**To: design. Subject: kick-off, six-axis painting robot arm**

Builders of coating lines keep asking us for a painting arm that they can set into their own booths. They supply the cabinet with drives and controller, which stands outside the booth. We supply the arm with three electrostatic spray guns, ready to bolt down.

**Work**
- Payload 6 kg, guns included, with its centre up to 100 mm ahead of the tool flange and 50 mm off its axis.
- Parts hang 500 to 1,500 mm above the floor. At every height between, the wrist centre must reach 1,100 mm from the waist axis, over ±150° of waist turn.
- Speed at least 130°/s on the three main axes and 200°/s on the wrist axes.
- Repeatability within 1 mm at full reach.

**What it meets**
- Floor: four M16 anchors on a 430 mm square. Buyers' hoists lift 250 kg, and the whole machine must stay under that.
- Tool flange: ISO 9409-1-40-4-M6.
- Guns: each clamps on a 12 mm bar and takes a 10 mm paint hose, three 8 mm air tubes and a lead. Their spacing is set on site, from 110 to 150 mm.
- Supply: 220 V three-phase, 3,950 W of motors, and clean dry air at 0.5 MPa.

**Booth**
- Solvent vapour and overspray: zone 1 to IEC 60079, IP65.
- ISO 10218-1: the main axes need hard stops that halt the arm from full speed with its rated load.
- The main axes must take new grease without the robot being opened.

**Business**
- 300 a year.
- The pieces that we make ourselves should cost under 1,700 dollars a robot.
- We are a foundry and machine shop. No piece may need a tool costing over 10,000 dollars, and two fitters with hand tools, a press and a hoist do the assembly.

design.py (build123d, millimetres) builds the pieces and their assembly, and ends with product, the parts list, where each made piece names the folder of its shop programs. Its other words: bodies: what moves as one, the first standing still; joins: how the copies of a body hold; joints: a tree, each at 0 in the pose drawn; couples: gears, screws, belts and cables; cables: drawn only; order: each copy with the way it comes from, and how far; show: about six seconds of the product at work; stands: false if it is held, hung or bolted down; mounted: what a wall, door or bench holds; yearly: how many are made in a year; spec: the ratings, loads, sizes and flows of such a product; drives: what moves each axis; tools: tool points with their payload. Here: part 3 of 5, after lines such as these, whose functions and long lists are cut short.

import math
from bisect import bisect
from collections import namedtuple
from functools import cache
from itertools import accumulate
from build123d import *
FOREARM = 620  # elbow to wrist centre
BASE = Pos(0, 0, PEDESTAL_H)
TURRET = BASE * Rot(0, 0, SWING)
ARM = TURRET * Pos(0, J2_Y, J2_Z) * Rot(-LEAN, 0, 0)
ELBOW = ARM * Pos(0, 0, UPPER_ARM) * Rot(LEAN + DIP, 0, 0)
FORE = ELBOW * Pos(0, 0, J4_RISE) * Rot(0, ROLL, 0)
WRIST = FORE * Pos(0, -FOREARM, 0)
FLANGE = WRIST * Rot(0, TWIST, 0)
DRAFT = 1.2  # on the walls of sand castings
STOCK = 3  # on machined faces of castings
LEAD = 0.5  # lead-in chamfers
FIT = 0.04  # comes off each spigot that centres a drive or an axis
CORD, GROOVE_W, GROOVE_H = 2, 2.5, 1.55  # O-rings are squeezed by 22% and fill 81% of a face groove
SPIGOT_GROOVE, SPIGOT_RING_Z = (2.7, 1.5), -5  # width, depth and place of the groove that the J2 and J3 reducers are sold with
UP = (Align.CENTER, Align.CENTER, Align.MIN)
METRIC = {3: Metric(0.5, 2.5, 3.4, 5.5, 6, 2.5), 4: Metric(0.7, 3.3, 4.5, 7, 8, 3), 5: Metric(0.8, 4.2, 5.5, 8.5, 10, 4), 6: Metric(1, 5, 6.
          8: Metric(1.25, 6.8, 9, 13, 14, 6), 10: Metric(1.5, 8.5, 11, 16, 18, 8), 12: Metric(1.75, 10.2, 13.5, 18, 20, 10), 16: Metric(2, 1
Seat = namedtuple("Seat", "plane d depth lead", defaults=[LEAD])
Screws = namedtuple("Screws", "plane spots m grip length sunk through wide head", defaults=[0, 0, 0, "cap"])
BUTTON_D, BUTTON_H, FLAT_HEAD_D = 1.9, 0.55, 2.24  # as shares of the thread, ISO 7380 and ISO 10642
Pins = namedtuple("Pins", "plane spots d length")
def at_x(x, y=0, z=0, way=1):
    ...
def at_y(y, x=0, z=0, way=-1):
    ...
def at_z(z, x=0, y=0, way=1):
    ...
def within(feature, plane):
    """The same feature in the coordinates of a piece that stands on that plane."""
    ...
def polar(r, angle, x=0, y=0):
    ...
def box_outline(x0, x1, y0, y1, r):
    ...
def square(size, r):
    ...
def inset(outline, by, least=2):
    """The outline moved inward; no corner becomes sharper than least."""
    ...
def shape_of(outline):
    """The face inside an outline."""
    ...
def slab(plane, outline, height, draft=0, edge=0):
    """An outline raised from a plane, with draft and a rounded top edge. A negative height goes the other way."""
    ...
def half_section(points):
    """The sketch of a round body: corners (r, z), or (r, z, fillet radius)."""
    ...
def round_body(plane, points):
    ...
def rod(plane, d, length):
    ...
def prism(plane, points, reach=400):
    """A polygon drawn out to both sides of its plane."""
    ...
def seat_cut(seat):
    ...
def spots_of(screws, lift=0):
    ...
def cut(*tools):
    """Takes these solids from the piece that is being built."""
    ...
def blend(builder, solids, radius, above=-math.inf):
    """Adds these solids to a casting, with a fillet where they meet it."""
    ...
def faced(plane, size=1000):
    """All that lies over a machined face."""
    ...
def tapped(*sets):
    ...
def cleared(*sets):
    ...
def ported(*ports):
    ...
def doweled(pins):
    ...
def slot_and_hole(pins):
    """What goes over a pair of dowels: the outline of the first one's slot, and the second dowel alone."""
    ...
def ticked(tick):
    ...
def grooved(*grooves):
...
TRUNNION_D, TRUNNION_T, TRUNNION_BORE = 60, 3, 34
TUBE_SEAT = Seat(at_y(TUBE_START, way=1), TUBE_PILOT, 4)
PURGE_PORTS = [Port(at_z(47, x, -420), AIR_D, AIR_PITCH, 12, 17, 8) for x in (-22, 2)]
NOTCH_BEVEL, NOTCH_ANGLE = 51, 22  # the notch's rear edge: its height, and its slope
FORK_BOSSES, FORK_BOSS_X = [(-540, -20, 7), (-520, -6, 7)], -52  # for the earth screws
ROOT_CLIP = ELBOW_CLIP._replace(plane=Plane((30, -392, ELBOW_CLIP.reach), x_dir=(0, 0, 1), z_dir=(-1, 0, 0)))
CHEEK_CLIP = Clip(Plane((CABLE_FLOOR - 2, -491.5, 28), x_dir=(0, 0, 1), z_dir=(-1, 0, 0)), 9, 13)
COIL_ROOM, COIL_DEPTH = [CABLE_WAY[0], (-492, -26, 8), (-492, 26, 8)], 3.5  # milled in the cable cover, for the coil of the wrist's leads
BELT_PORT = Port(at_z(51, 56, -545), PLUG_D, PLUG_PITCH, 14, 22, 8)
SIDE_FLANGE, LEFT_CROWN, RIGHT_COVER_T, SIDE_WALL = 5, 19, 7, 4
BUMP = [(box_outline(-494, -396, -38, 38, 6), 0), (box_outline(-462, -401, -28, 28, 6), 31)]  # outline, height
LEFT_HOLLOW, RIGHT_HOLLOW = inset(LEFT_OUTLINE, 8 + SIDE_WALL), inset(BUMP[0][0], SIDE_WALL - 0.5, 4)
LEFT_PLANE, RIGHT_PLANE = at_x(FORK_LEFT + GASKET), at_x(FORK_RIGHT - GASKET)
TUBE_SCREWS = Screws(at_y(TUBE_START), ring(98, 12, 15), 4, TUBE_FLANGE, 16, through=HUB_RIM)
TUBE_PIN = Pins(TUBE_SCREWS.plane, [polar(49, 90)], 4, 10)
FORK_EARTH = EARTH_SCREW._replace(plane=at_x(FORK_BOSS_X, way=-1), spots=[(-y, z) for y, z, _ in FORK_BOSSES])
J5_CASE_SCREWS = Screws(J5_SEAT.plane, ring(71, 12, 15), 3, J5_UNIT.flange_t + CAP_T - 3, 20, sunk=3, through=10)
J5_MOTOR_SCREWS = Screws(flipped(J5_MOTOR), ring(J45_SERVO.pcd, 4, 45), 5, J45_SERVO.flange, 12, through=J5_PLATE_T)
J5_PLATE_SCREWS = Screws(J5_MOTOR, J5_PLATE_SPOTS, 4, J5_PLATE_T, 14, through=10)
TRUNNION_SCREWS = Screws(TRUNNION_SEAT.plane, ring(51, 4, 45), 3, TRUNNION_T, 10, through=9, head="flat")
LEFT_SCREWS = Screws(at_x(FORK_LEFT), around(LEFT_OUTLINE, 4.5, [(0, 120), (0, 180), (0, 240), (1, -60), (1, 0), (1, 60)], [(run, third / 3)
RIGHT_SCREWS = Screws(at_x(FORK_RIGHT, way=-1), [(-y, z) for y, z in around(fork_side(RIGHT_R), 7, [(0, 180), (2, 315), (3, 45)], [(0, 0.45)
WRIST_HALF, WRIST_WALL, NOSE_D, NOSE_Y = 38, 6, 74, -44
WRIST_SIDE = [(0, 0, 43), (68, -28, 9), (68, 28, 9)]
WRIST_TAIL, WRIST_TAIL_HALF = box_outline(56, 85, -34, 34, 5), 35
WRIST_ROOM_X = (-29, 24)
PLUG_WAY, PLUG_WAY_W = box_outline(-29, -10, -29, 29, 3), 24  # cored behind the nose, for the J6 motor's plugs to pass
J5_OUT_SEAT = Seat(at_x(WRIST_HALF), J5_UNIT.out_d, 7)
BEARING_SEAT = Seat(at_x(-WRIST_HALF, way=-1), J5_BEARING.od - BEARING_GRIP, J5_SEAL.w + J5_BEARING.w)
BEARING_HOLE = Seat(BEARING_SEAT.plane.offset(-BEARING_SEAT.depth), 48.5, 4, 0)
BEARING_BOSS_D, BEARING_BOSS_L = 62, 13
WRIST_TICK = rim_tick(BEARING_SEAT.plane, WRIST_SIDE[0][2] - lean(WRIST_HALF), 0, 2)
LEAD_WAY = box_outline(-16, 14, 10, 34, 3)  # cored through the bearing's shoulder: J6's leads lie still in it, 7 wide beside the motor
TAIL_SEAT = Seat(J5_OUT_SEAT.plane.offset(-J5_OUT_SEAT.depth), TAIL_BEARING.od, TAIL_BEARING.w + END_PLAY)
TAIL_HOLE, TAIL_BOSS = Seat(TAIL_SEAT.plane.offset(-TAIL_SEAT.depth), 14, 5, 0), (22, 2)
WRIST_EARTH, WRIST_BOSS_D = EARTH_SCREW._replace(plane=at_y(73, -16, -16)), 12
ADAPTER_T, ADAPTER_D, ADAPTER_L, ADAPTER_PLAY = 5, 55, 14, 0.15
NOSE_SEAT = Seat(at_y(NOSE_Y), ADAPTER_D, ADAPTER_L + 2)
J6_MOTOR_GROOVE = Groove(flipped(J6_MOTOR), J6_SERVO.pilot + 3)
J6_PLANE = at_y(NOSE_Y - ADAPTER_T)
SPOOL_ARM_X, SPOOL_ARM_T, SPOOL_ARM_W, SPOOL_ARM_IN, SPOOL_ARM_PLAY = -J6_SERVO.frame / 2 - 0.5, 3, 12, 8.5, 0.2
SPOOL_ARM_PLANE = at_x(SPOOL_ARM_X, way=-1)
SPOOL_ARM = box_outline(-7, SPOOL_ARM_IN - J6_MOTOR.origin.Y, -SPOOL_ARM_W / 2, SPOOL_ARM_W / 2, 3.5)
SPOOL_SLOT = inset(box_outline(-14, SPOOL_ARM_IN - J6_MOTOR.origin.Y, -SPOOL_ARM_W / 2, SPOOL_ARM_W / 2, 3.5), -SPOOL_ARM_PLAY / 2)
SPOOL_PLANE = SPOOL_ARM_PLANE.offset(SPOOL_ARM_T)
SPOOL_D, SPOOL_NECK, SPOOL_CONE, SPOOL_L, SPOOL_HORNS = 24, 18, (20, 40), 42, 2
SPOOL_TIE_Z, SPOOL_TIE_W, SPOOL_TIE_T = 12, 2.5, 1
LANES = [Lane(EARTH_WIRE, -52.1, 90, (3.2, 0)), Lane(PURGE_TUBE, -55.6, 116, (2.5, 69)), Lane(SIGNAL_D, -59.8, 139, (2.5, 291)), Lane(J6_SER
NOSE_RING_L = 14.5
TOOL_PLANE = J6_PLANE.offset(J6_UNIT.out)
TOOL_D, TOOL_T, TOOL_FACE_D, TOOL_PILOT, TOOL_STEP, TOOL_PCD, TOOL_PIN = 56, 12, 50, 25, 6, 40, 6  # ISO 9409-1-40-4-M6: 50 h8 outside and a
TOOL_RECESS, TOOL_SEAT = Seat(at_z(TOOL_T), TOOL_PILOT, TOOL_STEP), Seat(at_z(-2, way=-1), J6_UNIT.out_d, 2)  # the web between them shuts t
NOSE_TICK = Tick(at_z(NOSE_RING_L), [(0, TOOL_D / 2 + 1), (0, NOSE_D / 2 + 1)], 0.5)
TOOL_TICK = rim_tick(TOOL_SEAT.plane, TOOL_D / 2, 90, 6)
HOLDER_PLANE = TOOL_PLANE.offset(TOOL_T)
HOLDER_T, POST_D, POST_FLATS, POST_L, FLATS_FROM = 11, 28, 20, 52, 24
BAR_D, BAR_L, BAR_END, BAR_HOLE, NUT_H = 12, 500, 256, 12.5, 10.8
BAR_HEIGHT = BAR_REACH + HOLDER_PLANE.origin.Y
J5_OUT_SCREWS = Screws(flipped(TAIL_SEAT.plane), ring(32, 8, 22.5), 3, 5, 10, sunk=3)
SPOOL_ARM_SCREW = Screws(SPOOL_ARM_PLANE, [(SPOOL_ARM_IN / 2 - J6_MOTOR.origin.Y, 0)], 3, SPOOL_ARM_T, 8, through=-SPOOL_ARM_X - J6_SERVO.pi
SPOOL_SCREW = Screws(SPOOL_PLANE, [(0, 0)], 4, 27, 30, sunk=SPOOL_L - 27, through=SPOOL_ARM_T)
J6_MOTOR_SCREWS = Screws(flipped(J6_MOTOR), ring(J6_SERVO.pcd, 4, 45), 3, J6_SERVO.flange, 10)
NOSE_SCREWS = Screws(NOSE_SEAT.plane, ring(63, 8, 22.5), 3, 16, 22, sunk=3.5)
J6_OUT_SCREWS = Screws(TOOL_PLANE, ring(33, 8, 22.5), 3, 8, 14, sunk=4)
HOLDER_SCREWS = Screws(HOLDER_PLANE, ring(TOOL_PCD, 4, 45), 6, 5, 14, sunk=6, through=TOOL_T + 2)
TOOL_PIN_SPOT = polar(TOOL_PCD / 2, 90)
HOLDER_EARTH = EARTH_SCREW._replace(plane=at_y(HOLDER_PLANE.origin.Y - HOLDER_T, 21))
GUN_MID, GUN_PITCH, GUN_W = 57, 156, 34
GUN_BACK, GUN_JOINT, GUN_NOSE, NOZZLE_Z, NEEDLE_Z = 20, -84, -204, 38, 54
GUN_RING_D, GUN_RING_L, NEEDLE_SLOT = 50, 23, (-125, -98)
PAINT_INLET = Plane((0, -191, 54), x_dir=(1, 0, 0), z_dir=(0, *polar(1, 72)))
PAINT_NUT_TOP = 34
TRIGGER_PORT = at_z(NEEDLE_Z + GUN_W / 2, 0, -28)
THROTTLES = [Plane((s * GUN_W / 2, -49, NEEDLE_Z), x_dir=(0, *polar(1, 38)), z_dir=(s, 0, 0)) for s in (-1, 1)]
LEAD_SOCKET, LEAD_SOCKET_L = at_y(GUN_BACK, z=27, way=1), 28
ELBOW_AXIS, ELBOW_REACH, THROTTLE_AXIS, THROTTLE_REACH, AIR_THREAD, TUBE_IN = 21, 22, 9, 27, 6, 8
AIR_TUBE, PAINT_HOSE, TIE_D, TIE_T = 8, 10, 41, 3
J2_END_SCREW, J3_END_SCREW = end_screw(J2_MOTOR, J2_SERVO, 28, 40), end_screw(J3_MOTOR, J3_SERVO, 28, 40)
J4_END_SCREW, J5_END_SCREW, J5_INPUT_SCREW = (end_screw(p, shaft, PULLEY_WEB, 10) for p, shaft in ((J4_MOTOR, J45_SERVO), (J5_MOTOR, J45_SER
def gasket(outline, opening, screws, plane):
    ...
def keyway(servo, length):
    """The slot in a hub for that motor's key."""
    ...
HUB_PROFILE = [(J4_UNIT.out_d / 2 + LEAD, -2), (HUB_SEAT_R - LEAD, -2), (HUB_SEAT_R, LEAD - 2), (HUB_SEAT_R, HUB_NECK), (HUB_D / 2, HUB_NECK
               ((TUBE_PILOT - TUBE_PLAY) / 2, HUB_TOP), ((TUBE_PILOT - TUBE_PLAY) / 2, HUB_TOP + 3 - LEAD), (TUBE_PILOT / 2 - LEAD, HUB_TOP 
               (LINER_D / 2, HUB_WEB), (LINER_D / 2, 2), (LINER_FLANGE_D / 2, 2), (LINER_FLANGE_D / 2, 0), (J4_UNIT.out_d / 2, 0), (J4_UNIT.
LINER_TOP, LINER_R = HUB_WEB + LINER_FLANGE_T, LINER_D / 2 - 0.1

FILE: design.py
LINER_PROFILE = [(LINER_BORE / 2 + 1, LINER_TOP - LINER_L), (LINER_R, LINER_TOP - LINER_L), (LINER_R, HUB_WEB), (LINER_FLANGE_D / 2, HUB_WEB), (LINER_FLANGE_D / 2, LINER_TOP),
                 (LINER_BORE / 2 + 1, LINER_TOP), (LINER_BORE / 2, LINER_TOP - 1), (LINER_BORE / 2, LINER_TOP + 1 - LINER_L)]


def make_j4_hub():
    with BuildPart() as hub:
        revolve(half_section(HUB_PROFILE), Axis.Z)
        cleared(within(J4_OUT_SCREWS, HUB_PLANE))
        tapped(within(TUBE_SCREWS, HUB_ON_FOREARM), within(LINER_SCREWS, HUB_PLANE))
        doweled(within(TUBE_PIN, HUB_ON_FOREARM))
        ticked(HUB_TICK)
    return hub.part


def make_cable_liner():  # keeps the wrist's cables off the spinning J4 input
    with BuildPart() as liner:
        revolve(half_section(LINER_PROFILE), Axis.Z)
        cleared(within(LINER_SCREWS, HUB_PLANE))
    return liner.part


# ================================================================ forearm
HUB_ON_FOREARM = at_y(HUB_PLANE.origin.Y)


@cache
def forearm_skin():
    right, left, tip = FORK_RIGHT - STOCK - 1, FORK_LEFT + STOCK + 1, -FOREARM - 70
    with BuildPart() as plan:
        with BuildSketch() as fork:
            Polygon((right, FORK_ROOT - 1), (right, tip), (-FORK_GAP, tip), (-FORK_GAP, FORK_NOTCH), (FORK_GAP, FORK_NOTCH), (FORK_GAP, tip), (left, tip), (left, FORK_ROOT - 1), align=None)
            fillet([v for v in fork.vertices() if v.Y == FORK_NOTCH], 6)
        extrude(amount=60, taper=DRAFT)
        mirror(about=Plane.XY)
    with BuildPart() as flange:
        add(rod(TUBE_SEAT.plane.offset(STOCK + 1), HUB_D, -TUBE_FLANGE - 2 * STOCK - 2))
        front, back = TUBE_START + STOCK + 1, TUBE_START - TUBE_FLANGE - STOCK - 1
        add(prism(Plane.YZ, [(front, 0), (front - lean(60), 60), (back + lean(60), 60), (back, 0), (back + lean(60), -60), (front - lean(60), -60)]), mode=Mode.INTERSECT)
    with BuildPart() as skin:
        add(slab(at_x(-80), fork_side(RIGHT_R), 80 + FORK_SHOULDER + 0.3, edge=8))
        cut(prism(Plane.XZ, [(FORK_SHOULDER, 0), (FORK_SHOULDER - lean(60), -60), (80, -60), (80, 60), (FORK_SHOULDER - lean(60), 60)], 800))
        add(slab(at_x(30), inset(LEFT_OUTLINE, -0.5), 50))
        add(plan.part, mode=Mode.INTERSECT)
        bevel = Plane((0, FORK_NOTCH, NOTCH_BEVEL), x_dir=(1, 0, 0), z_dir=(0, *polar(1, 90 + NOTCH_ANGLE)))
        edge = slab(bevel.offset(10), box_outline(-FORK_GAP - 3, FORK_GAP + 3, -10, 30, 8), -10, 10)
        cut(edge, edge.mirror(Plane.XY))
        add(slab(BELT_PORT.plane.offset(-8), [(0, 0, 9.5)], 10, 3))
        blend(skin, rod(TUBE_SEAT.plane, TUBE_D, FORK_ROOT - TUBE_START - 12), 6)
        add(flange.part)
    return skin.part


@cache
def forearm_room():
    with BuildPart() as room:
        add(slab(at_x(CABLE_FLOOR - 6), inset(fork_side(RIGHT_R), FORK_WALL + 1, 6), BELT_FLOOR - 10 - CABLE_FLOOR + 6, edge=3))
        cut(faced(at_y(FORK_NOTCH + FORK_WALL + 1)))
        add(rod(TUBE_SEAT.plane.offset(STOCK + 1), TUBE_BORE, FORK_ROOT - TUBE_START - 24))
        add(slab(at_x(CABLE_FLOOR - 2), CABLE_WAY, -18))
        cut(*(slab(at_x(CABLE_FLOOR), [boss], FORK_BOSS_X - CABLE_FLOOR - 2) for boss in FORK_BOSSES))
        cut(*(slab(clip.plane, [(0, 0, 7.5), (-clip.reach, 0, 7.5)], -17) for clip in (ROOT_CLIP, CHEEK_CLIP)))
        add(slab(at_x(BELT_FLOOR + 2.5), inset(BELT_BAY, 2), 20))
        add(slab(at_x(BELT_FLOOR + 4), inset(J5_WINDOW, 2), -20))
        add([rod(J5_SEAT.plane.offset(4), J5_SEAT.d - 2 * STOCK, -18), rod(TRUNNION_SEAT.plane.offset(4), TRUNNION_SEAT.d - 2 * STOCK, -18)])
    return room.part


def make_forearm():
    with BuildPart() as forearm:
        add(forearm_skin())
        cut(forearm_room())
        cut(faced(at_x(FORK_LEFT), 1600), faced(at_x(FORK_RIGHT, way=-1), 1600))
        cut(faced(TUBE_SEAT.plane))
        cut(round_body(TUBE_SEAT.plane.offset(-TUBE_FLANGE), [(TUBE_D / 2 + 1, 0), (HUB_D, 0), (HUB_D, -6), (TUBE_D / 2 + 1, -6)]))
        cut(slab(at_x(BELT_FLOOR), BELT_BAY, 20))
        cut(slab(at_x(BELT_FLOOR), J5_WINDOW, -14))
        cut(rod(TRUNNION_SEAT.plane, TRUNNION_D + 2, 4), *(slab(at_x(FORK_BOSS_X), inset([boss], -1), -STOCK) for boss in FORK_BOSSES))
        for seat in (J5_SEAT, TRUNNION_SEAT, TUBE_SEAT):
            cut(seat_cut(seat))
        cleared(TUBE_SCREWS)
        tapped(J5_CASE_SCREWS, J5_PLATE_SCREWS, TRUNNION_SCREWS, LEFT_SCREWS, RIGHT_SCREWS, FORK_EARTH, clip_screw(ROOT_CLIP), clip_screw(CHEEK_CLIP))
        ported(*PURGE_PORTS, BELT_PORT)
        doweled(TUBE_PIN)
    return forearm.part


def belt_cover_skin():
    with BuildPart() as skin:
        add(slab(at_z(-STOCK), LEFT_OUTLINE, SIDE_FLANGE + STOCK, 3, 1))
        add(slab(at_z(0), inset(LEFT_HOLLOW, -SIDE_WALL), LEFT_CROWN, 8, 8))
    return skin.part


def belt_cover_room():
    return slab(at_z(-STOCK), LEFT_HOLLOW, LEFT_CROWN + STOCK - SIDE_WALL, 8, 4)


def make_belt_cover():
    with BuildPart() as cover:
        add(belt_cover_skin())
        cut(belt_cover_room())
        cut(faced(at_z(0, way=-1), 1600))
        cleared(within(LEFT_SCREWS, LEFT_PLANE))
    return cover.part


def make_belt_gasket():
    return gasket(LEFT_OUTLINE, BELT_BAY, LEFT_SCREWS, at_x(FORK_LEFT))


def cable_cover_skin():
    (foot, _), (top, height) = BUMP
    with BuildPart() as bump:
        loft([at_z(1 - RIGHT_COVER_T) * shape_of(foot), at_z(-height) * shape_of(top)], ruled=True)
        fillet(bump.faces().sort_by(Axis.Z)[0].edges(), 3)
    with BuildPart() as skin:
        add(slab(at_z(STOCK), fork_side(RIGHT_R), -RIGHT_COVER_T - STOCK, 2, 2))
        add(bump.part)
    return skin.part


def cable_cover_room():
    (foot, _), (top, height) = BUMP
    with BuildPart() as room:
        loft([at_z(STOCK) * shape_of(RIGHT_HOLLOW), at_z(1 - RIGHT_COVER_T) * shape_of(inset(foot, SIDE_WALL + 2, 4)),
              at_z(SIDE_WALL - height) * shape_of(inset(top, SIDE_WALL - 0.5, 4))], ruled=True)
    return room.part


def make_cable_cover():
    with BuildPart() as cover:
        add(cable_cover_skin())
        cut(cable_cover_room())
        cut(faced(at_z(0), 1600), slab(at_z(0), COIL_ROOM, -COIL_DEPTH))
        cleared(within(RIGHT_SCREWS, RIGHT_PLANE))
    return cover.part


def make_cable_gasket():
    return gasket(fork_side(RIGHT_R), CABLE_WAY, RIGHT_SCREWS, RIGHT_PLANE)


def make_j5_motor_plate():
    with BuildPart() as plate:
        with BuildSketch():
            add(shape_of(J5_PLATE))
            Circle(J45_SERVO.pilot / 2 + 0.2, mode=Mode.SUBTRACT)
            with Locations(*J5_PLATE_SPOTS):
                SlotCenterToCenter(2 * SLOT_PLAY, METRIC[J5_PLATE_SCREWS.m].clear, mode=Mode.SUBTRACT)
        extrude(amount=J5_PLATE_T)
        tapped(within(J5_MOTOR_SCREWS, J5_MOTOR))
    return plate.part


CAP_PROFILE = [(CAP_HOLE / 2, 0), (J5_UNIT.flange_d / 2, 0), (J5_UNIT.flange_d / 2, CAP_T - LEAD), (J5_UNIT.flange_d / 2 - LEAD, CAP_T), (CAP_HOLE / 2, CAP_T)]
CAP_PILOT = Seat(at_z(0, way=-1), J5_UNIT.body_d, CAP_RECESS)
SHAFT_FOOT = WAVE_FOOT - TAIL_BEARING.w
SHAFT_PROFILE = [(0, SHAFT_FOOT), (TAIL_BEARING.d / 2 - LEAD, SHAFT_FOOT), (TAIL_BEARING.d / 2, SHAFT_FOOT + LEAD), (TAIL_BEARING.d / 2, COLLAR_FOOT), (COLLAR_D / 2, COLLAR_FOOT), (COLLAR_D / 2, COLLAR_TOP),
                 (J5_SHAFT.shaft_d / 2, COLLAR_TOP), (J5_SHAFT.shaft_d / 2, J5_SHAFT.shaft_l - LEAD), (J5_SHAFT.shaft_d / 2 - LEAD, J5_SHAFT.shaft_l), (0, J5_SHAFT.shaft_l)]


def make_j5_bearing_cap():  # it is centred on the back of the reducer's case
    with BuildPart() as cap:
        revolve(half_section(CAP_PROFILE), Axis.Z)
        cut(seat_cut(CAP_PILOT))
        add(rod(CAP_SEAT.plane, CAP_BOSS_D, CAP_BOSS_Z - CAP_RECESS))
        cut(seat_cut(CAP_SEAT))
        cleared(within(J5_CASE_SCREWS, J5_CAP_PLANE))
    return cap.part


def make_j5_shaft():  # both seats are ground to k5
    with BuildPart() as shaft:
        revolve(half_section(SHAFT_PROFILE), Axis.Z)
        shaft_end(J5_SHAFT)
        cut(make_key(WAVE_SEAT).moved(key_place(WAVE_SEAT)))
    return shaft.part


JOURNAL_END = BEARING_HOLE.plane.origin.X - CABLE_FLOOR
JOURNAL_ROOT = BEARING_SEAT.depth + BEARING_FLOAT - JOURNAL_END
TRUNNION_PROFILE = [(TRUNNION_BORE / 2 + 1, -JOURNAL_END), (J5_BEARING.d / 2 - LEAD, -JOURNAL_END), (J5_BEARING.d / 2 - 0.01, LEAD - JOURNAL_END), (J5_BEARING.d / 2 - 0.01, JOURNAL_ROOT),
                    (TRUNNION_SEAT.d / 2 - LEAD, JOURNAL_ROOT), ((TRUNNION_SEAT.d - FIT) / 2, JOURNAL_ROOT + LEAD), ((TRUNNION_SEAT.d - FIT) / 2, 0), (TRUNNION_D / 2, 0),
                    (TRUNNION_D / 2, TRUNNION_T), (TRUNNION_BORE / 2 + 2, TRUNNION_T), (TRUNNION_BORE / 2, TRUNNION_T - 2), (TRUNNION_BORE / 2, 1 - JOURNAL_END)]


def make_trunnion():  # its journal is hardened and ground, for the bearing and the seal's lip
    with BuildPart() as trunnion:
        revolve(half_section(TRUNNION_PROFILE), Axis.Z)
        cleared(within(TRUNNION_SCREWS, TRUNNION_SEAT.plane))
    return trunnion.part

# ================================================================ wrist and tool
@cache
def wrist_skin():
    with BuildPart() as skin:
        add([slab(at_x(0), WRIST_SIDE, way * (WRIST_HALF + STOCK), DRAFT) for way in (-1, 1)])
        add([slab(at_x(0), WRIST_TAIL, way * WRIST_TAIL_HALF, DRAFT) for way in (-1, 1)])
        add(round_body(NOSE_SEAT.plane, [(0, STOCK + 1), (NOSE_D / 2, STOCK - 0.5), (NOSE_D / 2, -30), (0, -30)]))
    return skin.part


@cache
def wrist_room():
    with BuildPart() as room:
        add(slab(at_x(WRIST_ROOM_X[0]), inset(WRIST_SIDE, WRIST_WALL, 4), WRIST_ROOM_X[1] - WRIST_ROOM_X[0], edge=3))
        add(slab(at_x(WRIST_ROOM_X[0] + 1), inset(WRIST_TAIL, WRIST_WALL, 4), WRIST_ROOM_X[1] - WRIST_ROOM_X[0] - 2, edge=3))
        add(slab(at_x(-PLUG_WAY_W / 2), PLUG_WAY, PLUG_WAY_W))
        cut(faced(NOSE_SEAT.plane.offset(-ADAPTER_L)), rod(BEARING_SEAT.plane, BEARING_BOSS_D, -BEARING_BOSS_L))
        cut(rod(at_x(WRIST_ROOM_X[1]), TAIL_BOSS[0], -TAIL_BOSS[1]), rod(WRIST_EARTH.plane, WRIST_BOSS_D, -8))
        add(slab(at_x(BEARING_HOLE.plane.origin.X), LEAD_WAY, BEARING_HOLE.depth))
        add([rod(NOSE_SEAT.plane.offset(STOCK + 1), ADAPTER_D - 2 * STOCK, -24), rod(BEARING_SEAT.plane.offset(STOCK), BEARING_HOLE.d - 2 * STOCK, -BEARING_BOSS_L - 2 * STOCK)])
    return room.part


def make_wrist_housing():
    with BuildPart() as wrist:
        add(wrist_skin())
        cut(wrist_room())
        cut(faced(J5_OUT_SEAT.plane), faced(BEARING_SEAT.plane))
        cut(faced(NOSE_SEAT.plane))
        for seat in (J5_OUT_SEAT, BEARING_SEAT, BEARING_HOLE, TAIL_SEAT, TAIL_HOLE, NOSE_SEAT):
            cut(seat_cut(seat))
        cleared(J5_OUT_SCREWS)
        tapped(NOSE_SCREWS, WRIST_EARTH)
        ticked(WRIST_TICK)
    return wrist.part


ADAPTER_PROFILE = [(J6_SERVO.pilot / 2 + LEAD, -ADAPTER_L), (ADAPTER_D / 2 - LEAD, -ADAPTER_L), ((ADAPTER_D - ADAPTER_PLAY) / 2, LEAD - ADAPTER_L), ((ADAPTER_D - ADAPTER_PLAY) / 2, 0), (NOSE_D / 2, 0), (NOSE_D / 2, ADAPTER_T),
                   (J6_UNIT.body_d / 2 + LEAD, ADAPTER_T), (J6_UNIT.body_d / 2, ADAPTER_T - LEAD), (J6_UNIT.body_d / 2, -4), (J6_SERVO.pilot / 2, -4), (J6_SERVO.pilot / 2, LEAD - ADAPTER_L)]
NOSE_PROFILE = [(J6_UNIT.flange_d / 2 + 0.1, 0.2), (NOSE_D / 2, 0.2), (NOSE_D / 2, NOSE_RING_L - 1), (NOSE_D / 2 - 1, NOSE_RING_L), (J6_SEAL.od / 2 + LEAD, NOSE_RING_L), (J6_SEAL.od / 2, NOSE_RING_L - LEAD),
                (J6_SEAL.od / 2, J6_UNIT.flange_t), (J6_UNIT.flange_d / 2 + 0.1, J6_UNIT.flange_t)]
TOOL_PROFILE = [(0, -2), (TOOL_D / 2, -2), (TOOL_D / 2, TOOL_T - TOOL_STEP), ((TOOL_FACE_D - FIT) / 2, TOOL_T - TOOL_STEP), ((TOOL_FACE_D - FIT) / 2, TOOL_T - LEAD), (TOOL_FACE_D / 2 - LEAD, TOOL_T), (0, TOOL_T)]
HOLDER_PROFILE = [(0, -4), (TOOL_PILOT / 2 - LEAD, -4), ((TOOL_PILOT - FIT) / 2, LEAD - 4), ((TOOL_PILOT - FIT) / 2, 0), (TOOL_D / 2, 0), (TOOL_D / 2, HOLDER_T - LEAD), (TOOL_D / 2 - LEAD, HOLDER_T),
                  (POST_D / 2, HOLDER_T), (POST_D / 2, POST_L - 1), (POST_D / 2 - 1, POST_L), (0, POST_L)]


def make_j6_adapter():
    with BuildPart() as adapter:
        revolve(half_section(ADAPTER_PROFILE), Axis.Z)
        cleared(within(NOSE_SCREWS, NOSE_SEAT.plane))
        cut(slab(within(SPOOL_ARM_SCREW, NOSE_SEAT.plane).plane, SPOOL_SLOT, ADAPTER_D))
        tapped(within(J6_MOTOR_SCREWS, NOSE_SEAT.plane), within(SPOOL_ARM_SCREW, NOSE_SEAT.plane))
        grooved(within(J6_MOTOR_GROOVE, NOSE_SEAT.plane))
    return adapter.part


def make_spool_arm():
    with BuildPart() as arm:
        extrude(shape_of(SPOOL_ARM), amount=SPOOL_ARM_T)
        cleared(within(SPOOL_ARM_SCREW, SPOOL_ARM_PLANE))
        tapped(within(SPOOL_SCREW, SPOOL_ARM_PLANE))
    return arm.part


SPOOL_PROFILE = [(0, -SPOOL_HORNS), (SPOOL_NECK / 2, -SPOOL_HORNS), (SPOOL_NECK / 2, SPOOL_CONE[0]), (SPOOL_D / 2, SPOOL_CONE[1]), (SPOOL_D / 2, SPOOL_L - LEAD), (SPOOL_D / 2 - LEAD, SPOOL_L), (0, SPOOL_L)]


def make_spool():  # two horns straddle its arm
    with BuildPart() as spool:
        revolve(half_section(SPOOL_PROFILE), Axis.Z)
        cut(slab(Plane.XY, SPOOL_SLOT, -SPOOL_HORNS))
        cleared(within(SPOOL_SCREW, SPOOL_PLANE))
    return spool.part


def make_nose_ring():
    with BuildPart() as nose:
        revolve(half_section(NOSE_PROFILE), Axis.Z)
        cleared(within(NOSE_SCREWS, J6_PLANE))
        ticked(NOSE_TICK)
    return nose.part


def make_tool_flange():
    with BuildPart() as flange:
        revolve(half_section(TOOL_PROFILE), Axis.Z)
        cut(seat_cut(TOOL_RECESS), seat_cut(TOOL_SEAT))
        ticked(TOOL_TICK)
        cleared(within(J6_OUT_SCREWS, TOOL_PLANE))
        tapped(within(HOLDER_SCREWS, TOOL_PLANE))
        with Locations((*TOOL_PIN_SPOT, TOOL_T)):
            Hole(TOOL_PIN / 2, 7)
    return flange.part


def make_bar_holder():
    with BuildPart() as holder:
        revolve(half_section(HOLDER_PROFILE), Axis.Z)
        with Locations(*((s * (POST_FLATS + POST_D) / 2, 0, FLATS_FROM) for s in (-1, 1))):
            Box(POST_D, POST_D, POST_L, align=UP, mode=Mode.SUBTRACT)
        cut(rod(at_x(-POST_D, z=BAR_HEIGHT), BAR_HOLE, 2 * POST_D))
        cleared(within(HOLDER_SCREWS, HOLDER_PLANE))
        tapped(within(HOLDER_EARTH, HOLDER_PLANE))
        slot, _ = slot_and_hole(Pins(Plane.XY, [TOOL_PIN_SPOT, (0, 0)], TOOL_PIN, 2 * TOOL_PIN))  # it points at the spigot, which centres the holder
        cut(slab(Plane.XY, slot, 7))
    return holder.part


# ================================================================ bought: fasteners
def hexagon(across, z, height):
    with BuildPart() as block:
        with BuildSketch(Plane.XY.offset(z)):
            RegularPolygon(across / 2, 6, major_radius=False)
        extrude(amount=height)
    return block.part


def chamfered_hexagon(across, height):
    r, edge = across / 2, across * 0.062
    return hexagon(across, 0, height) & round_body(Plane.XY, [(0, 0), (r, 0), (r + 2 * edge, 1.3 * edge), (r + 2 * edge, height - 1.3 * edge), (r, height), (0, height)])


def shank(d, length):
    tip = min(0.12 * d, 0.6)
    return [(d / 2, 0), (d / 2, tip - length), (d / 2 - tip, -length), (0, -length)]


@cache
def make_screw(m, length, head):
    size = METRIC[m]
    with BuildPart() as screw:
        if head == "button":
            r, h = BUTTON_D * m / 2, BUTTON_H * m
            revolve(half_section([(0, h), (0.45 * r, h), (0.9 * r, 0.4 * h), (r, 0.15 * h), (r, 0), *shank(m, length)]), Axis.Z)
            cut(hexagon(size.socket - 0.5, h, -0.6 * h))
        elif head == "flat":
            revolve(half_section([(0, 0), (FLAT_HEAD_D * m / 2, 0), (m / 2, (1 - FLAT_HEAD_D) * m / 2), *shank(m, length)[1:]]), Axis.Z)
            cut(hexagon(size.socket - 0.5, 0, -0.4 * m))
        elif head == "none":
            revolve(half_section([(0, 0), *shank(m, length)]), Axis.Z)
            cut(hexagon(m / 2, 0, -0.6 * m))
        elif size.socket:
            revolve(half_section([(0, m), (size.head / 2 - m / 10, m), (size.head / 2, 0.9 * m), (size.head / 2, 0), *shank(m, length)]), Axis.Z)
            cut(hexagon(size.socket, m, -0.55 * m))
        else:
            revolve(half_section([(0, 0), *shank(m, length)]), Axis.Z)
            add(chamfered_hexagon(size.head, 0.625 * m))
    return screw.part


def make_dowel(d, length):
    with BuildPart() as dowel:
        Cylinder(d / 2, length, align=UP)
        chamfer(dowel.edges().filter_by(GeomType.CIRCLE), d / 10)
    return dowel.part


def make_crossbar():
    with BuildPart() as bar:
        revolve(half_section([(0, 0), *shank(BAR_D, BAR_L)]), Axis.Z)
    return bar.part


@cache
def make_nut(d, across, height):
    with BuildPart() as nut:
        add(chamfered_hexagon(across, height))
        Hole(d / 2)
    return nut.part


@cache
def make_grease_plug():
    with BuildPart() as plug:
        revolve(half_section([(0, 3), (6.6, 3), (7, 2.6), (7, 0), *shank(PLUG_D, PLUG_L)]), Axis.Z)
        cut(hexagon(5, 3, -5))
    return plug.part


@cache
def make_taper_plug():
    with BuildPart() as plug:
        revolve(half_section([(0, 0), *shank(PLUG_D, PLUG_L)]), Axis.Z)
        cut(hexagon(5, 0, -4))
    return plug.part


@cache
def make_washer(size):
    with BuildPart() as washer:
        Cylinder(size.od / 2, size.w, align=UP)
        Hole(size.d / 2)
    return washer.part


@cache
def make_standoff():  # the hexagon that it is clinched in by is left off
    with BuildPart() as standoff:
        Cylinder(STANDOFF_D / 2, STANDOFF_L, align=UP)
        with Locations((0, 0, STANDOFF_L)):
            Hole(BOARD_SCREWS.m / 2, STANDOFF_THREAD)
    return standoff.part


def make_earth_stud():
    with BuildPart() as stud:
        revolve(half_section([(0, 0), *((r, -z) for r, z in shank(*EARTH_STUD))]), Axis.Z)
    return stud.part


@cache
def make_earth_lug(size):
    with BuildPart() as lug:
        extrude(shape_of([(0, 0, size.w / 2), (size.end - size.barrel, 0, size.tube / 2 - 0.2)]), amount=size.t)
        add(rod(lug_mouth(size), size.tube, -size.barrel))
        cut(rod(lug_mouth(size), size.wire, 1 - size.barrel))
        Hole(size.m / 2 + 0.15)
    return lug.part


def make_key(servo):
    with BuildPart() as key:
        with BuildSketch():
            SlotOverall(servo.key.length, servo.key.w)
        extrude(amount=servo.key.w)
    return key.part


def key_place(servo):
    """A key on the floor of its keyway, in the motor's coordinates."""
    return Plane((servo.shaft_d / 2 - servo.key.sunk, 0, servo.shaft_l - 1.5 - servo.key.length / 2), x_dir=(0, 0, 1), z_dir=(1, 0, 0)).location


# ================================================================ bought: servo motors
def brake_span(servo):
    back = servo.cap_l - servo.length
    return back, back + round(servo.frame * 0.3)


def servo_section(servo, z, height):
    """The square body, notched at its corners for the flange screws."""
    with BuildPart() as body:
        with BuildSketch(Plane.XY.offset(z)):
            RectangleRounded(servo.frame, servo.frame, servo.m)
            with PolarLocations(servo.pcd / 2 + 10, 4, 45):
                SlotCenterToCenter(20, METRIC[servo.m].head + 2, mode=Mode.SUBTRACT)
        extrude(amount=height)
    return body.part


def rotor_section(servo, play=0):
    """Shaft, magnet drum and brake disc, from the flange back."""
    r, (back, front), drum = servo.shaft_d / 2 + play, brake_span(servo), servo.frame * 0.26 + play
    disc = (back + front) / 2
    return [(r, PILOT_H), (r, play - servo.flange - 4), (drum, play - servo.flange - 4), (drum, front + 4 - play), (r, front + 4 - play),
            (r, disc + 2 + play), (drum, disc + 2 + play), (drum, disc - 2 - play), (r, disc - 2 - play), (r, back - 8 - play), (0, back - 8 - play)]


def rotor_room(servo):
    return round_body(Plane.XY, [(0, PILOT_H), *rotor_section(servo, PLAY)])


def servo_plugs(servo):
    """Where the power lead and the encoder lead leave their angled plugs, toward the shaft."""
    back, front = brake_span(servo)
    return [at_z(z, -(servo.frame + servo.lead_d + 1) / 2, side * (servo.lead_d / 2 + 2)) for z, side in ((front + 6, 1), (back - 1, -1))]


def plug_body(servo, k, down_to):
    r = servo.lead_d / 2 + 1
    return slab(servo_plugs(servo)[k], box_outline(-r, r + servo.frame / 2 - down_to - 0.5, -r, r, 1), -15)


@cache
def make_stator(servo):
    with BuildPart() as stator:
        add(slab(Plane.XY, square(servo.frame, servo.m + 1), -servo.flange))
        add(servo_section(servo, -servo.flange, brake_span(servo)[1] + servo.flange))
        add(plug_body(servo, 0, servo.frame / 2))
        Cylinder((servo.pilot - FIT) / 2, PILOT_H, align=UP)
        with PolarLocations(servo.pcd / 2, 4, 45):
            Hole(METRIC[servo.m].clear / 2, servo.flange)
        cut(rotor_room(servo))
    return stator.part


@cache
def make_brake(servo):
    back, front = brake_span(servo)
    with BuildPart() as brake:
        add(servo_section(servo, back, front - back))
        cut(rotor_room(servo))
    return brake.part


@cache
def make_encoder(servo):
    with BuildPart() as encoder:
        add(slab(at_z(brake_span(servo)[0]), [(0, 0, servo.cap_d / 2)], -servo.cap_l, edge=3))
        add(plug_body(servo, 1, servo.cap_d / 2 - 3))
        cut(rotor_room(servo))
    return encoder.part


def shaft_end(servo):
    """Cuts the keyway and the end thread of a shaft that looks up."""
    cut(make_key(servo).moved(key_place(servo)))
    if servo.end_m:
        tapped(shaft_thread(servo))


def shaft_thread(servo):
    return Screws(at_z(servo.shaft_l), [(0, 0)], servo.end_m, 0, 2 * servo.end_m)


def shaft_tip(servo):
    return [(0, servo.shaft_l), (servo.shaft_d / 2 - LEAD, servo.shaft_l), (servo.shaft_d / 2, servo.shaft_l - LEAD)]


@cache
def make_rotor(servo):
    with BuildPart() as rotor:
        revolve(half_section([*shaft_tip(servo), *rotor_section(servo)[1:]]), Axis.Z)
        shaft_end(servo)
    return rotor.part


# ================================================================ bought: reducers
def output_section(unit, play):
    """The outside of the output, with the band of its main bearing."""
    r, band, foot = (unit.out_d - FIT) / 2 + play, (2 * unit.out_d + unit.body_d) / 6 + play, unit.back + 3 - play
    return [(r, foot), (r, foot + 2), (band, foot + 2), (band, unit.front - 3 + play), (r, unit.front - 3 + play)]


def input_band(unit, play):
    """The input's first gear or wave generator, which runs inside the output."""
    low = unit.back + 4.5
    return [(unit.bore / 2 - 0.5 + play, low - play), (unit.bore / 2 + 3 + play, low - play), (unit.bore / 2 + 3 + play, low + 6 + play), (unit.bore / 2 - 0.5 + play, low + 6 + play)]


def spigot_ring_bore(unit):
    return round(unit.body_d - 2 * SPIGOT_GROOVE[1])


def make_reducer_case(unit, screws, sealed=False):
    r, back = (unit.body_d - FIT) / 2, [((unit.body_d - FIT) / 2, unit.back), ((unit.body_d - FIT) / 2, 0)] if unit.back else []
    inside = output_section(unit, PLAY)
    with BuildPart() as case:
        revolve(half_section([(unit.bore / 2 + 4, unit.back), *back, (unit.flange_d / 2, 0), (unit.flange_d / 2, unit.flange_t), (r, unit.flange_t), (r, unit.front - LEAD), (r - LEAD, unit.front),
                              (inside[0][0], unit.front), *inside[::-1], (unit.bore / 2 + 4, inside[0][1])]), Axis.Z)
        with Locations(*((spot.position.X, spot.position.Y, unit.flange_t) for spot in spots_of(screws))):
            Hole(METRIC[screws.m].clear / 2, unit.flange_t)
        if sealed:
            root, half = spigot_ring_bore(unit) / 2, SPIGOT_GROOVE[0] / 2
            cut(round_body(at_z(SPIGOT_RING_Z), [(root, -half), (r, -half), (r, half), (root, half)]))
    return case.part


def make_reducer_output(unit, screws):
    outside, bore = output_section(unit, 0), input_band(unit, PLAY)
    with BuildPart() as output:
        revolve(half_section([(bore[0][0], outside[0][1]), *outside, (outside[0][0], unit.out - LEAD), (outside[0][0] - LEAD, unit.out), (bore[0][0], unit.out), *bore[::-1]]), Axis.Z)
        tapped(screws)
    return output.part


def make_j1_input():
    end, band = J1_PLANE.origin.Z - WHEEL_SCREWS.plane.origin.Z, input_band(J1_UNIT, 0)
    r, journal, shoulder = SLEEVE_D / 2, J1_BEARING.d / 2, J1_PLANE.origin.Z - GEAR_PAD_Z - J1_BEARING.w
    with BuildPart() as sleeve:
        revolve(half_section([(SLEEVE_BORE / 2, band[0][1]), *band[1:3], (r, band[2][1]), (r, shoulder), (journal, shoulder), (journal, end - LEAD), (journal - LEAD, end), (SLEEVE_BORE / 2, end)]), Axis.Z)
        tapped(within(WHEEL_SCREWS, J1_PLANE))
    return sleeve.part


def make_keyed_input(unit, plane, motor, servo, screw):
    """The input gear or wave generator that sits on a motor's shaft."""
    face = plane.to_local_coords(motor.origin).Z
    band, foot, top = input_band(unit, 0), face + PILOT_H + 1, face + servo.shaft_l + screw.grip
    with BuildPart() as hub:
        revolve(half_section([(0, foot), (band[0][0], foot), *band, (band[0][0], top), (0, top)]), Axis.Z)
        cut(seat_cut(Seat(at_z(foot, way=-1), servo.shaft_d, face + servo.shaft_l - foot)), keyway(servo, servo.shaft_l).moved(Pos(0, 0, face)))
        cleared(within(screw, plane))
    return hub.part


def make_j4_input():
    bore, shaft, end, low, high = J4_SHAFT
    with BuildPart() as tube:
        revolve(half_section([(bore / 2, low), ((end - FIT) / 2, low), ((end - FIT) / 2, J4_UNIT.back + 2), (shaft / 2, J4_UNIT.back + 2), *input_band(J4_UNIT, 0), (shaft / 2, high), (bore / 2, high)]), Axis.Z)
        tapped(within(BIG_PULLEY_SCREWS, J4_PLANE))
    return tube.part


def make_j5_input():  # its hub lies between the shaft's collar and the tail bearing's inner ring
    band = [(r, J5_UNIT.flange_t - z) for r, z in input_band(J5_UNIT, 0)]
    bore, nose = TAIL_BEARING.d / 2, TAIL_BEARING.d / 2 + 1.2
    with BuildPart() as hub:
        revolve(half_section([(bore, COLLAR_FOOT), *band[1:], (band[0][0], WAVE_FOOT + 2), (nose, WAVE_FOOT + 2), (nose, WAVE_FOOT), (bore, WAVE_FOOT)]), Axis.Z)
        cut(keyway(WAVE_SEAT, COLLAR_FOOT - WAVE_FOOT - 4).moved(Pos(0, 0, WAVE_FOOT + 4)))
    return hub.part


# ================================================================ bought: belts, seals and bearings
def pulley_rim(teeth, side):
    """Teeth about the belt's middle plane, with one flange. The two pulleys of a belt have theirs on opposite sides, so that it slides on."""
    r, half, flange = pitch_radius(teeth) - BELT_LAND, (PULLEY_L - PULLEY_HUB) / 2, 1.2
    with BuildPart() as rim:
        with BuildSketch():
            Circle(r)
            with PolarLocations(r - 0.1, teeth, GROOVE_START[teeth]):
                SlotOverall(2.5, 2.2, mode=Mode.SUBTRACT)
        extrude(amount=half, both=True)
        cut(round_body(at_z(-side * half, way=side), [(r - PULLEY_LEAD, 0), (r + 1, 0), (r + 1, PULLEY_LEAD + 1)]))
        with Locations((0, 0, side * (half - flange / 2))):
            Cylinder(r + 2.5, flange)
    return rim.part


@cache
def make_small_pulley(side):
    with BuildPart() as pulley:
        add([rod(at_z(PULLEY_START), 23, PULLEY_HUB), pulley_rim(SMALL_TEETH, side).moved(Pos(0, 0, BELT_MID))])
        cut(seat_cut(Seat(at_z(PULLEY_START, way=-1), J45_SERVO.shaft_d, J45_SERVO.shaft_l - PULLEY_START)), keyway(J45_SERVO, J45_SERVO.shaft_l))
        cleared(within(J5_END_SCREW, J5_MOTOR)._replace(sunk=4))
    return pulley.part


def make_j5_input_pulley():  # it has no hub, which leaves room for the bearing cap
    foot = PULLEY_START + PULLEY_HUB
    with BuildPart() as pulley:
        add(pulley_rim(SMALL_TEETH, -1).moved(Pos(0, 0, BELT_MID)))
        cut(seat_cut(Seat(at_z(foot, way=-1), J5_SHAFT.shaft_d, J5_SHAFT.shaft_l - foot)), keyway(J5_SHAFT, J5_SHAFT.shaft_l))
        cleared(within(J5_INPUT_SCREW, J5_INPUT)._replace(sunk=4))
    return pulley.part


def make_big_pulley():
    screws = within(BIG_PULLEY_SCREWS, J4_WHEEL)
    seat = screws.plane.origin.Z
    with BuildPart() as pulley:
        add([rod(at_z(BELT_MID), J4_SHAFT[2] + 4, seat + 2 - BELT_MID), pulley_rim(BIG_TEETH, 1).moved(Pos(0, 0, BELT_MID))])
        Hole(J4_SHAFT[0] / 2)
        cut(rod(at_z(seat), J4_SHAFT[2], 2), rod(at_z(seat - screws.grip), J4_SHAFT[2] + 0.5, -PULLEY_L))
        cleared(screws)
    return pulley.part


def make_belt(teeth, small, big):
    """Drawn round a pulley at the origin and one further along x."""
    r1, r2, c = pitch_radius(small), pitch_radius(big), centres(teeth, small, big)
    a = math.asin((r1 - r2) / c)
    run, wrap1, wrap2 = c * math.cos(a), r1 * (math.pi / 2 + a), r2 * (math.pi / 2 - a)

    def place(s, h):  # s: along the pitch line from the far side of the first pulley; h: outside that line
        s, side = (teeth * BELT_PITCH - s, -1) if s > wrap1 + run + wrap2 else (s, 1)
        on_run = min(max(s - wrap1, 0), run)
        turn = math.pi - min(s, wrap1) / r1 - max(s - wrap1 - run, 0) / r2
        r = r1 + (r2 - r1) * on_run / run + h
        return c * on_run / run + r * math.cos(turn), side * r * math.sin(turn)

    tooth = [(-u, -BELT_LAND - depth) for u, depth in BELT_TOOTH] + [(u, -BELT_LAND - depth) for u, depth in BELT_TOOTH[::-1]]
    inside = Wire.make_polygon([place((k + 0.5) * BELT_PITCH + u, h) for k in range(teeth) for u, h in tooth])
    with BuildPart() as belt:
        extrude(Face(shape_of([(0, 0, r1 + BELT_BACK), (c, 0, r2 + BELT_BACK)]).outer_wire(), [inside]), amount=BELT_W, dir=(0, 0, 1))
    return belt.part


def make_lip_seal(seal):
    """The air side lies on z = 0."""
    r, room, w = seal.d / 2, (seal.od + SEAL_GRIP - seal.d) / 2, seal.w
    section = [(0.93, 0), (1, 0.1), (1, 1), (0.74, 1), (0.72, 0.28), (0.3, 0.28), (0.34, 0.95), (0.2, 0.95), (0, 0.76), (0, 0.68), (0.16, 0.28), (0.18, 0)]
    with BuildPart() as lip:
        revolve(half_section([(r + a * room, b * w) for a, b in section]), Axis.Z)
    return lip.part


@cache
def make_o_ring(bore):
    with BuildPart() as o_ring:
        Torus((bore + CORD) / 2, CORD / 2)
    return o_ring.part


def ball_circle(bearing):
    return (bearing.d + bearing.od) / 2


def make_bearing_ring(bearing, side):
    """side: -1 for the inner ring, 1 for the outer."""
    bore, outer = sorted((bearing.od if side > 0 else bearing.d, ball_circle(bearing) + side * 0.6 * bearing.ball_d))
    with BuildPart() as race:
        with BuildSketch(Plane.XZ) as section:
            with Locations(((bore + outer) / 4, bearing.w / 2)):
                Rectangle((outer - bore) / 2, bearing.w)
            chamfer(section.vertices(), 0.3)
            with Locations((ball_circle(bearing) / 2, bearing.w / 2)):
                Circle(bearing.ball_d * 0.52, mode=Mode.SUBTRACT)
        revolve(axis=Axis.Z)
    return race.part


def make_bearing_balls(bearing):  # the rubber seals of J5's bearings are left off
    with BuildPart() as balls:
        with BuildSketch(Plane.XZ):  # the cage
            with Locations((ball_circle(bearing) / 2, bearing.w / 2 + bearing.ball_d * 0.2)):
                Rectangle(bearing.ball_d * 0.35, bearing.ball_d * 0.8)
        revolve(axis=Axis.Z)
        with Locations((0, 0, bearing.w / 2)), PolarLocations(ball_circle(bearing) / 2, bearing.balls):
            Sphere(bearing.ball_d / 2)
    return balls.part


# ================================================================ bought: connectors, conduits, fittings and guns
def make_connector(socket):
    screws, r, top = socket_screws(socket, Plane.XY), socket.thread_d / 2, SOCKET_T + socket.front
    with BuildPart() as connector:
        add(slab(Plane.XY, square(socket.flange, 4), SOCKET_T))
        revolve(half_section([(0, -SOCKET_IN), (socket.rear_d / 2, -SOCKET_IN), (socket.rear_d / 2, 2), (r, 2), (r, top), (r - 3, top), (r - 3, SOCKET_FLOOR), (0, SOCKET_FLOOR)]), Axis.Z)
        with Locations((0, r - 3.5, SOCKET_FLOOR)):  # the key
            Box(3, 3, top - SOCKET_FLOOR, align=UP)
        with Locations(*((*spot, screws.grip) for spot in screws.spots)):
            Hole(METRIC[screws.m].clear / 2, screws.grip)
    return connector.part


def make_cable_plug(socket):  # its coupling nut is drawn as one with it
    r, top, (low, high), clamp = socket.thread_d / 2, SOCKET_T + socket.front + 0.5, PLUG_NUT, socket.gland.cable / 2 + 5
    with BuildPart() as plug:
        revolve(half_section([(0, SOCKET_FLOOR), (r - 3.1, SOCKET_FLOOR), (r - 3.1, top), (r, top), (r, low), (r + 2.8, low), (r + 2.8, high), (r - 2, high), (r - 2, PLUG_END - 18),
                              (clamp, PLUG_END - 12), (clamp, PLUG_END), (0, PLUG_END)]), Axis.Z)
        with Locations((0, r - 4, SOCKET_FLOOR)):  # the keyway
            Box(3.4, 3, top - SOCKET_FLOOR, align=UP, mode=Mode.SUBTRACT)
    return plug.part


def make_cable_gland(size):  # body, seal and dome nut are drawn as one
    r, nut = size.across / 2, 0.28 * size.height
    with BuildPart() as gland:
        revolve(half_section([(0, size.height), (r - 1, size.height, r - size.cable / 2 - 3), (r - 1, 0), *shank(size.d, size.thread)]), Axis.Z)
        with Locations((0, 0, 0), (0, 0, nut + 1)):
            add(chamfered_hexagon(size.across, nut))
        Hole(size.cable / 2)
    return gland.part


def make_relief_valve():  # drawn shut
    size = RELIEF_VALVE
    with BuildPart() as valve:
        revolve(half_section([(0, size.height), (size.across / 2 - 1, size.height, 2), (size.across / 2 - 1, 0), *shank(size.d, size.thread)]), Axis.Z)
        add(chamfered_hexagon(size.across, 8))
        cut(rod(at_z(-size.thread), size.cable, 2 * size.thread))
        with Locations((0, 0, size.height)), PolarLocations(8, 6):  # its vents, over the spark arrestor
            Hole(2.5, 4)
    return valve.part


def make_purge_inlet():  # takes a tube at either end
    with BuildPart() as inlet:
        add(hexagon(14, 0, 6))
        revolve(half_section([(0, 10), (5, 10), (5, 0), *shank(PURGE_IN.d, INLET_IN)]), Axis.Z)
        Hole(PURGE_BORE / 2)
        cut(rod(at_z(10), PURGE_TUBE + 0.2, -TUBE_IN), rod(at_z(-INLET_IN), PURGE_TUBE + 0.2, TUBE_IN))
    return inlet.part


def make_purge_outlet():
    with BuildPart() as outlet:
        add(hexagon(19, 0, 8))
        revolve(half_section([(0, 26), (9, 26), (9, 0), *shank(PURGE_OUT.d, OUTLET_IN)]), Axis.Z)
        Hole(OUTLET_BORE / 2)
        cut(rod(at_z(26), OUTLET_TUBE + 0.2, -20))
    return outlet.part


@cache
def make_conduit_fitting():
    r = HARNESS_D / 2
    with BuildPart() as fitting:
        add(hexagon(38, 0, 7))
        revolve(half_section([(0, GLAND_L), (r + 4, GLAND_L), (r + 6, GLAND_L - 2), (r + 6, 16), (r + 4, 14), (r + 4, 0), *shank(GLAND_D, GLAND_THREAD)]), Axis.Z)
        Hole(r - 1)
        cut(rod(at_z(GLAND_L), GLAND_BORE, GLAND_SHOULDER - GLAND_L))
    return fitting.part

@cache
def make_gland_insert():
    with BuildPart() as insert:
        Cylinder(INSERT_D / 2, INSERT_L)
        for axis, lays in LAYS.items():
            for lay, d in zip(lays, (SERVOS[axis].lead_d, SIGNAL_D)):
                with Locations(polar(*lay)):
                    Hole(d / 2)
        with Locations(*(polar(*lay) for lay in EARTH_LAYS.values())):
            Hole(EARTH_WIRE / 2)
        with Locations(*(polar(*lay) for lay in (PURGE_LAY, *RETURN_LAYS))):
            Hole(PURGE_TUBE / 2)
    return insert.part


def make_conduit(span):
    """A straight length of the corrugated hose conduit. Its saddle presses the ribs flat at z = 0."""
    root, crest, (start, end) = CONDUIT_ROOT / 2, CONDUIT_D / 2, span
    ribs = [(r, z + f * CONDUIT_RIB) for z in range(start, end, CONDUIT_RIB) if abs(z + CONDUIT_RIB / 2) > SADDLE_W / 2 for f, r in ((0.1, root), (0.25, crest), (0.75, crest), (0.9, root))]
    with BuildPart() as conduit:
        revolve(half_section([(CONDUIT_BORE / 2, start), (root, start), *ribs, (root, end), (CONDUIT_BORE / 2, end)]), Axis.Z)
    return conduit.part


@cache
def make_clip(d, reach):  # its steel band and rubber lining are drawn as one
    with BuildPart() as clip:
        extrude(shape_of(box_outline(-reach, CLIP_W / 2, -CLIP_W / 2, CLIP_W / 2, 2)), amount=CLIP_LEGS)
        with BuildSketch(Plane.XZ):
            with Locations((-reach, d / 2 + CLIP_WALL)):
                Circle(d / 2 + CLIP_WALL - 0.1)
                Circle(d / 2, mode=Mode.SUBTRACT)
        extrude(amount=CLIP_W / 2, both=True)
        Hole(2.65)
    return clip.part


def make_spool_tie():  # round the spool's neck and the four strands
    bundle = [(0, 0, SPOOL_NECK / 2), *((*polar((SPOOL_NECK + lane.d) / 2, 180 - lane.angle), lane.d / 2) for lane in LANES[::-1])]
    with BuildPart() as strap:
        add(slab(Plane.XY, inset(bundle, -SPOOL_TIE_T), SPOOL_TIE_W))
        with Locations((0, -SPOOL_NECK / 2 - 2, SPOOL_TIE_W / 2)):  # its head
            Box(4.5, 3.4, 4.5)
        cut(slab(Plane.XY, bundle, SPOOL_TIE_W))
    return strap.part


def tube_mouth(height, reach):
    return at_x(reach, z=height)


def push_in_socket(height, reach):
    with BuildPart() as socket:
        revolve(half_section([(0, -reach), (5.5, -reach), (5.5, -15), (7.2, -13), (7.2, -3), (5, -3), (5, -1.5), (6.6, -1.5), (6.6, 0), (0, 0)]), Axis.Z)
        Hole(AIR_TUBE / 2 + 0.1, TUBE_IN)
    return socket.part.moved(tube_mouth(height, reach).location)


@cache
def make_air_elbow():
    with BuildPart() as elbow:
        add(hexagon(13, 0, 5))
        revolve(half_section([(0, ELBOW_AXIS + 6.5), (6.5, ELBOW_AXIS + 6.5, 5), (6.5, 5), (5, 5), (5, 0), *shank(AIR_D, AIR_THREAD)]), Axis.Z)
        add(push_in_socket(ELBOW_AXIS, ELBOW_REACH))
        cut(rod(at_z(-AIR_THREAD), AIR_BORE, AIR_THREAD + ELBOW_AXIS + 3), rod(tube_mouth(ELBOW_AXIS, 0), AIR_BORE - 0.5, ELBOW_REACH))
    return elbow.part


@cache
def make_air_throttle():
    with BuildPart() as throttle:
        revolve(half_section([(0, 16), (7, 16, 1), (7, 2), (5.5, 2), (5.5, 0), *shank(AIR_D, AIR_THREAD)]), Axis.Z)
        add([hexagon(10, 16, 3.5), push_in_socket(THROTTLE_AXIS, THROTTLE_REACH)])
    return throttle.part


@cache
def make_gun_body():
    half = GUN_W / 2
    with BuildPart() as body:
        add(slab(at_y(GUN_BACK), [(0, NEEDLE_Z, half), (3 - half, 14, 3), (half - 3, 14, 3)], GUN_BACK - GUN_JOINT))
        add(slab(at_x(-half), [(0, 0, 14), (GUN_BACK - 3, 12, 3), (GUN_BACK - 3, 20, 3), (-30, 20, 3)], GUN_W))
        add(round_body(at_y(GUN_JOINT, z=NEEDLE_Z), [(0, 0), (half - 1, 0), (half - 2, 13, 3), (0, 13)]))
        cut(make_gun_barrel(), rod(at_x(-GUN_W), BAR_HOLE, 2 * GUN_W))
        cut(*(slab(at_x(side * half, -46, 24, side), box_outline(-29, 29, -8, 8, 3), -0.6) for side in (-1, 1)))
        cut(*(rod(port, AIR_D, -AIR_THREAD - 2) for port in (TRIGGER_PORT, *THROTTLES)))
    return body.part


@cache
def make_gun_barrel():
    top = NEEDLE_Z + 4
    with BuildPart() as barrel:
        loft([at_y(y) * shape_of(box_outline(-half, half, low, top, r)) for y, half, low, r in ((GUN_JOINT, 18, 3, 9), (-112, 18, 3, 9), (-132, 15, 9, 6), (-192, 14, 9, 6), (GUN_NOSE + 4, 14, 18, 6))], ruled=True)
        add(rod(at_y(GUN_NOSE, z=NOZZLE_Z), GUN_RING_D - 6, -5))
        add(round_body(PAINT_INLET, [(0, 0), (7, 0), (7, 11), (9, 12), (9, PAINT_NUT_TOP - 5), (6.5, PAINT_NUT_TOP), (0, PAINT_NUT_TOP)]))
        cut(rod(PAINT_INLET.offset(PAINT_NUT_TOP), PAINT_HOSE + 0.2, -TUBE_IN))
        cut(slab(at_z(top), box_outline(-6.5, 6.5, *NEEDLE_SLOT, 1), -12))
        add([rod(at_x(side * 17, -102, 17, side), 10, 2) for side in (-1, 1)])
        cut(*(rod(at_x(side * 19, -102, 17, side), 4, -3) for side in (-1, 1)))
    return barrel.part


@cache
def make_gun_needle():
    length = NEEDLE_SLOT[1] - NEEDLE_SLOT[0]
    with BuildPart() as needle:
        revolve(half_section([(0, 0), (4, 0), (4, 7), (2, 7), (2, length), (0, length)]), Axis.Z)
    return needle.part


@cache
def make_gun_air_cap():
    r = GUN_RING_D / 2
    with BuildPart() as cap:
        revolve(half_section([(0, 0), (r - 1, 0), (r, 1), (r, GUN_RING_L - 2), (r - 3, GUN_RING_L + 1), (r - 5, GUN_RING_L + 1), (r - 5, GUN_RING_L + 7, 2), (7, GUN_RING_L + 11), (2, GUN_RING_L + 11),
                              (1.5, GUN_RING_L + 14), (0, GUN_RING_L + 14)]), Axis.Z)
        with Locations((0, 0, 3)), PolarLocations(r + 0.8, 20):
            Cylinder(2.2, GUN_RING_L, align=UP, mode=Mode.SUBTRACT)
        add([slab(at_z(GUN_RING_L + 4, 0, side * 15), box_outline(-4.5, 4.5, -4.5, 4.5, 2.5), 17, 5) for side in (-1, 1)])  # the horns
    return cap.part


@cache
def make_gun_knob():
    with BuildPart() as knob:
        with BuildSketch(Plane.XY.offset(8)):
            RegularPolygon(14.5, 8)
        extrude(amount=22)
        chamfer(knob.faces().sort_by(Axis.Z)[-1].edges(), 2)
        Cylinder(11, 8, align=UP)
    return knob.part


@cache
def make_gun_socket():
    with BuildPart() as socket:
        revolve(half_section([(0, 0), (5.5, 0), (5.5, 8), (4.5, 8), (4.5, 20), (5, 20), (5, LEAD_SOCKET_L - 2), (3.5, LEAD_SOCKET_L), (0, LEAD_SOCKET_L)]), Axis.Z)
    return socket.part


# ================================================================ the robot
LINKS = {"frame": BASE, "turret": TURRET, "upper arm": ARM, "elbow": ELBOW, "forearm": FORE, "wrist": WRIST, "flange": FLANGE}
SCREWS = {  # each set, and the link in whose frame it is drawn
    "Foot bolt": ("frame", FOOT_BOLTS), "Lid screw": ("frame", LID_SCREWS), "Earth screw": ("frame", EARTH_SCREW), "Carrier screw": ("frame", CARRIER_SCREWS), "Wheel screw": ("frame", WHEEL_SCREWS),
    "Gear case screw": ("frame", GEAR_CASE_SCREWS), "J1 motor screw": ("frame", J1_MOTOR_SCREWS), "Connector plate screw": ("frame", PLATE_SCREWS),
    "Power connector screw": ("frame", POWER_SCREWS), "Connector screw": ("frame", SOCKET_SCREWS), "Board screw": ("frame", BOARD_SCREWS), "Bracket screw": ("frame", BRACKET_SCREWS),
    "Terminal screw": ("frame", TERMINAL_SCREW), "Base clip screw": ("frame", BASE_CLIP_SCREW), "Turret clip screw": ("turret", clip_screw(TURRET_CLIP)), "Elbow clip screw": ("elbow", clip_screw(ELBOW_CLIP)),
    "Root clip screw": ("forearm", clip_screw(ROOT_CLIP)), "Cheek clip screw": ("forearm", clip_screw(CHEEK_CLIP)), "Finger screw": ("turret", FINGER_SCREWS),
    "J1 case screw": ("turret", J1_CASE_SCREWS), "Guide screw": ("turret", GUIDE_SCREWS), "J2 case screw": ("turret", J2_CASE_SCREWS),
    "J2 motor screw": ("turret", J2_MOTOR_SCREWS), "J2 end screw": ("turret", J2_END_SCREW), "Cap screw": ("turret", CAP_SCREWS),
    "Front stop screw": ("turret", STOP_SCREWS[0]), "Rear stop screw": ("turret", STOP_SCREWS[1]), "Hatch screw": ("turret", HATCH_SCREWS), "Turret port screw": ("turret", TURRET_PORT_SCREWS),
    "Turret earth screw": ("turret", TURRET_EARTH), "Elbow earth screw": ("elbow", ELBOW_EARTH), "Forearm earth screw": ("forearm", FORK_EARTH),
    "Turret bond screw": ("turret", TURRET_BOND), "Arm bond screw": ("upper arm", ARM_BOND), "Holder earth screw": ("flange", HOLDER_EARTH),
    "J2 output screw": ("upper arm", J2_OUT_SCREWS), "J3 output screw": ("upper arm", J3_OUT_SCREWS), "Arm saddle screw": ("upper arm", ARM_SADDLE_SCREWS),
    "Elbow stop screw": ("upper arm", ELBOW_STOP_SCREWS[0]), "Elbow back stop screw": ("upper arm", ELBOW_STOP_SCREWS[1]),
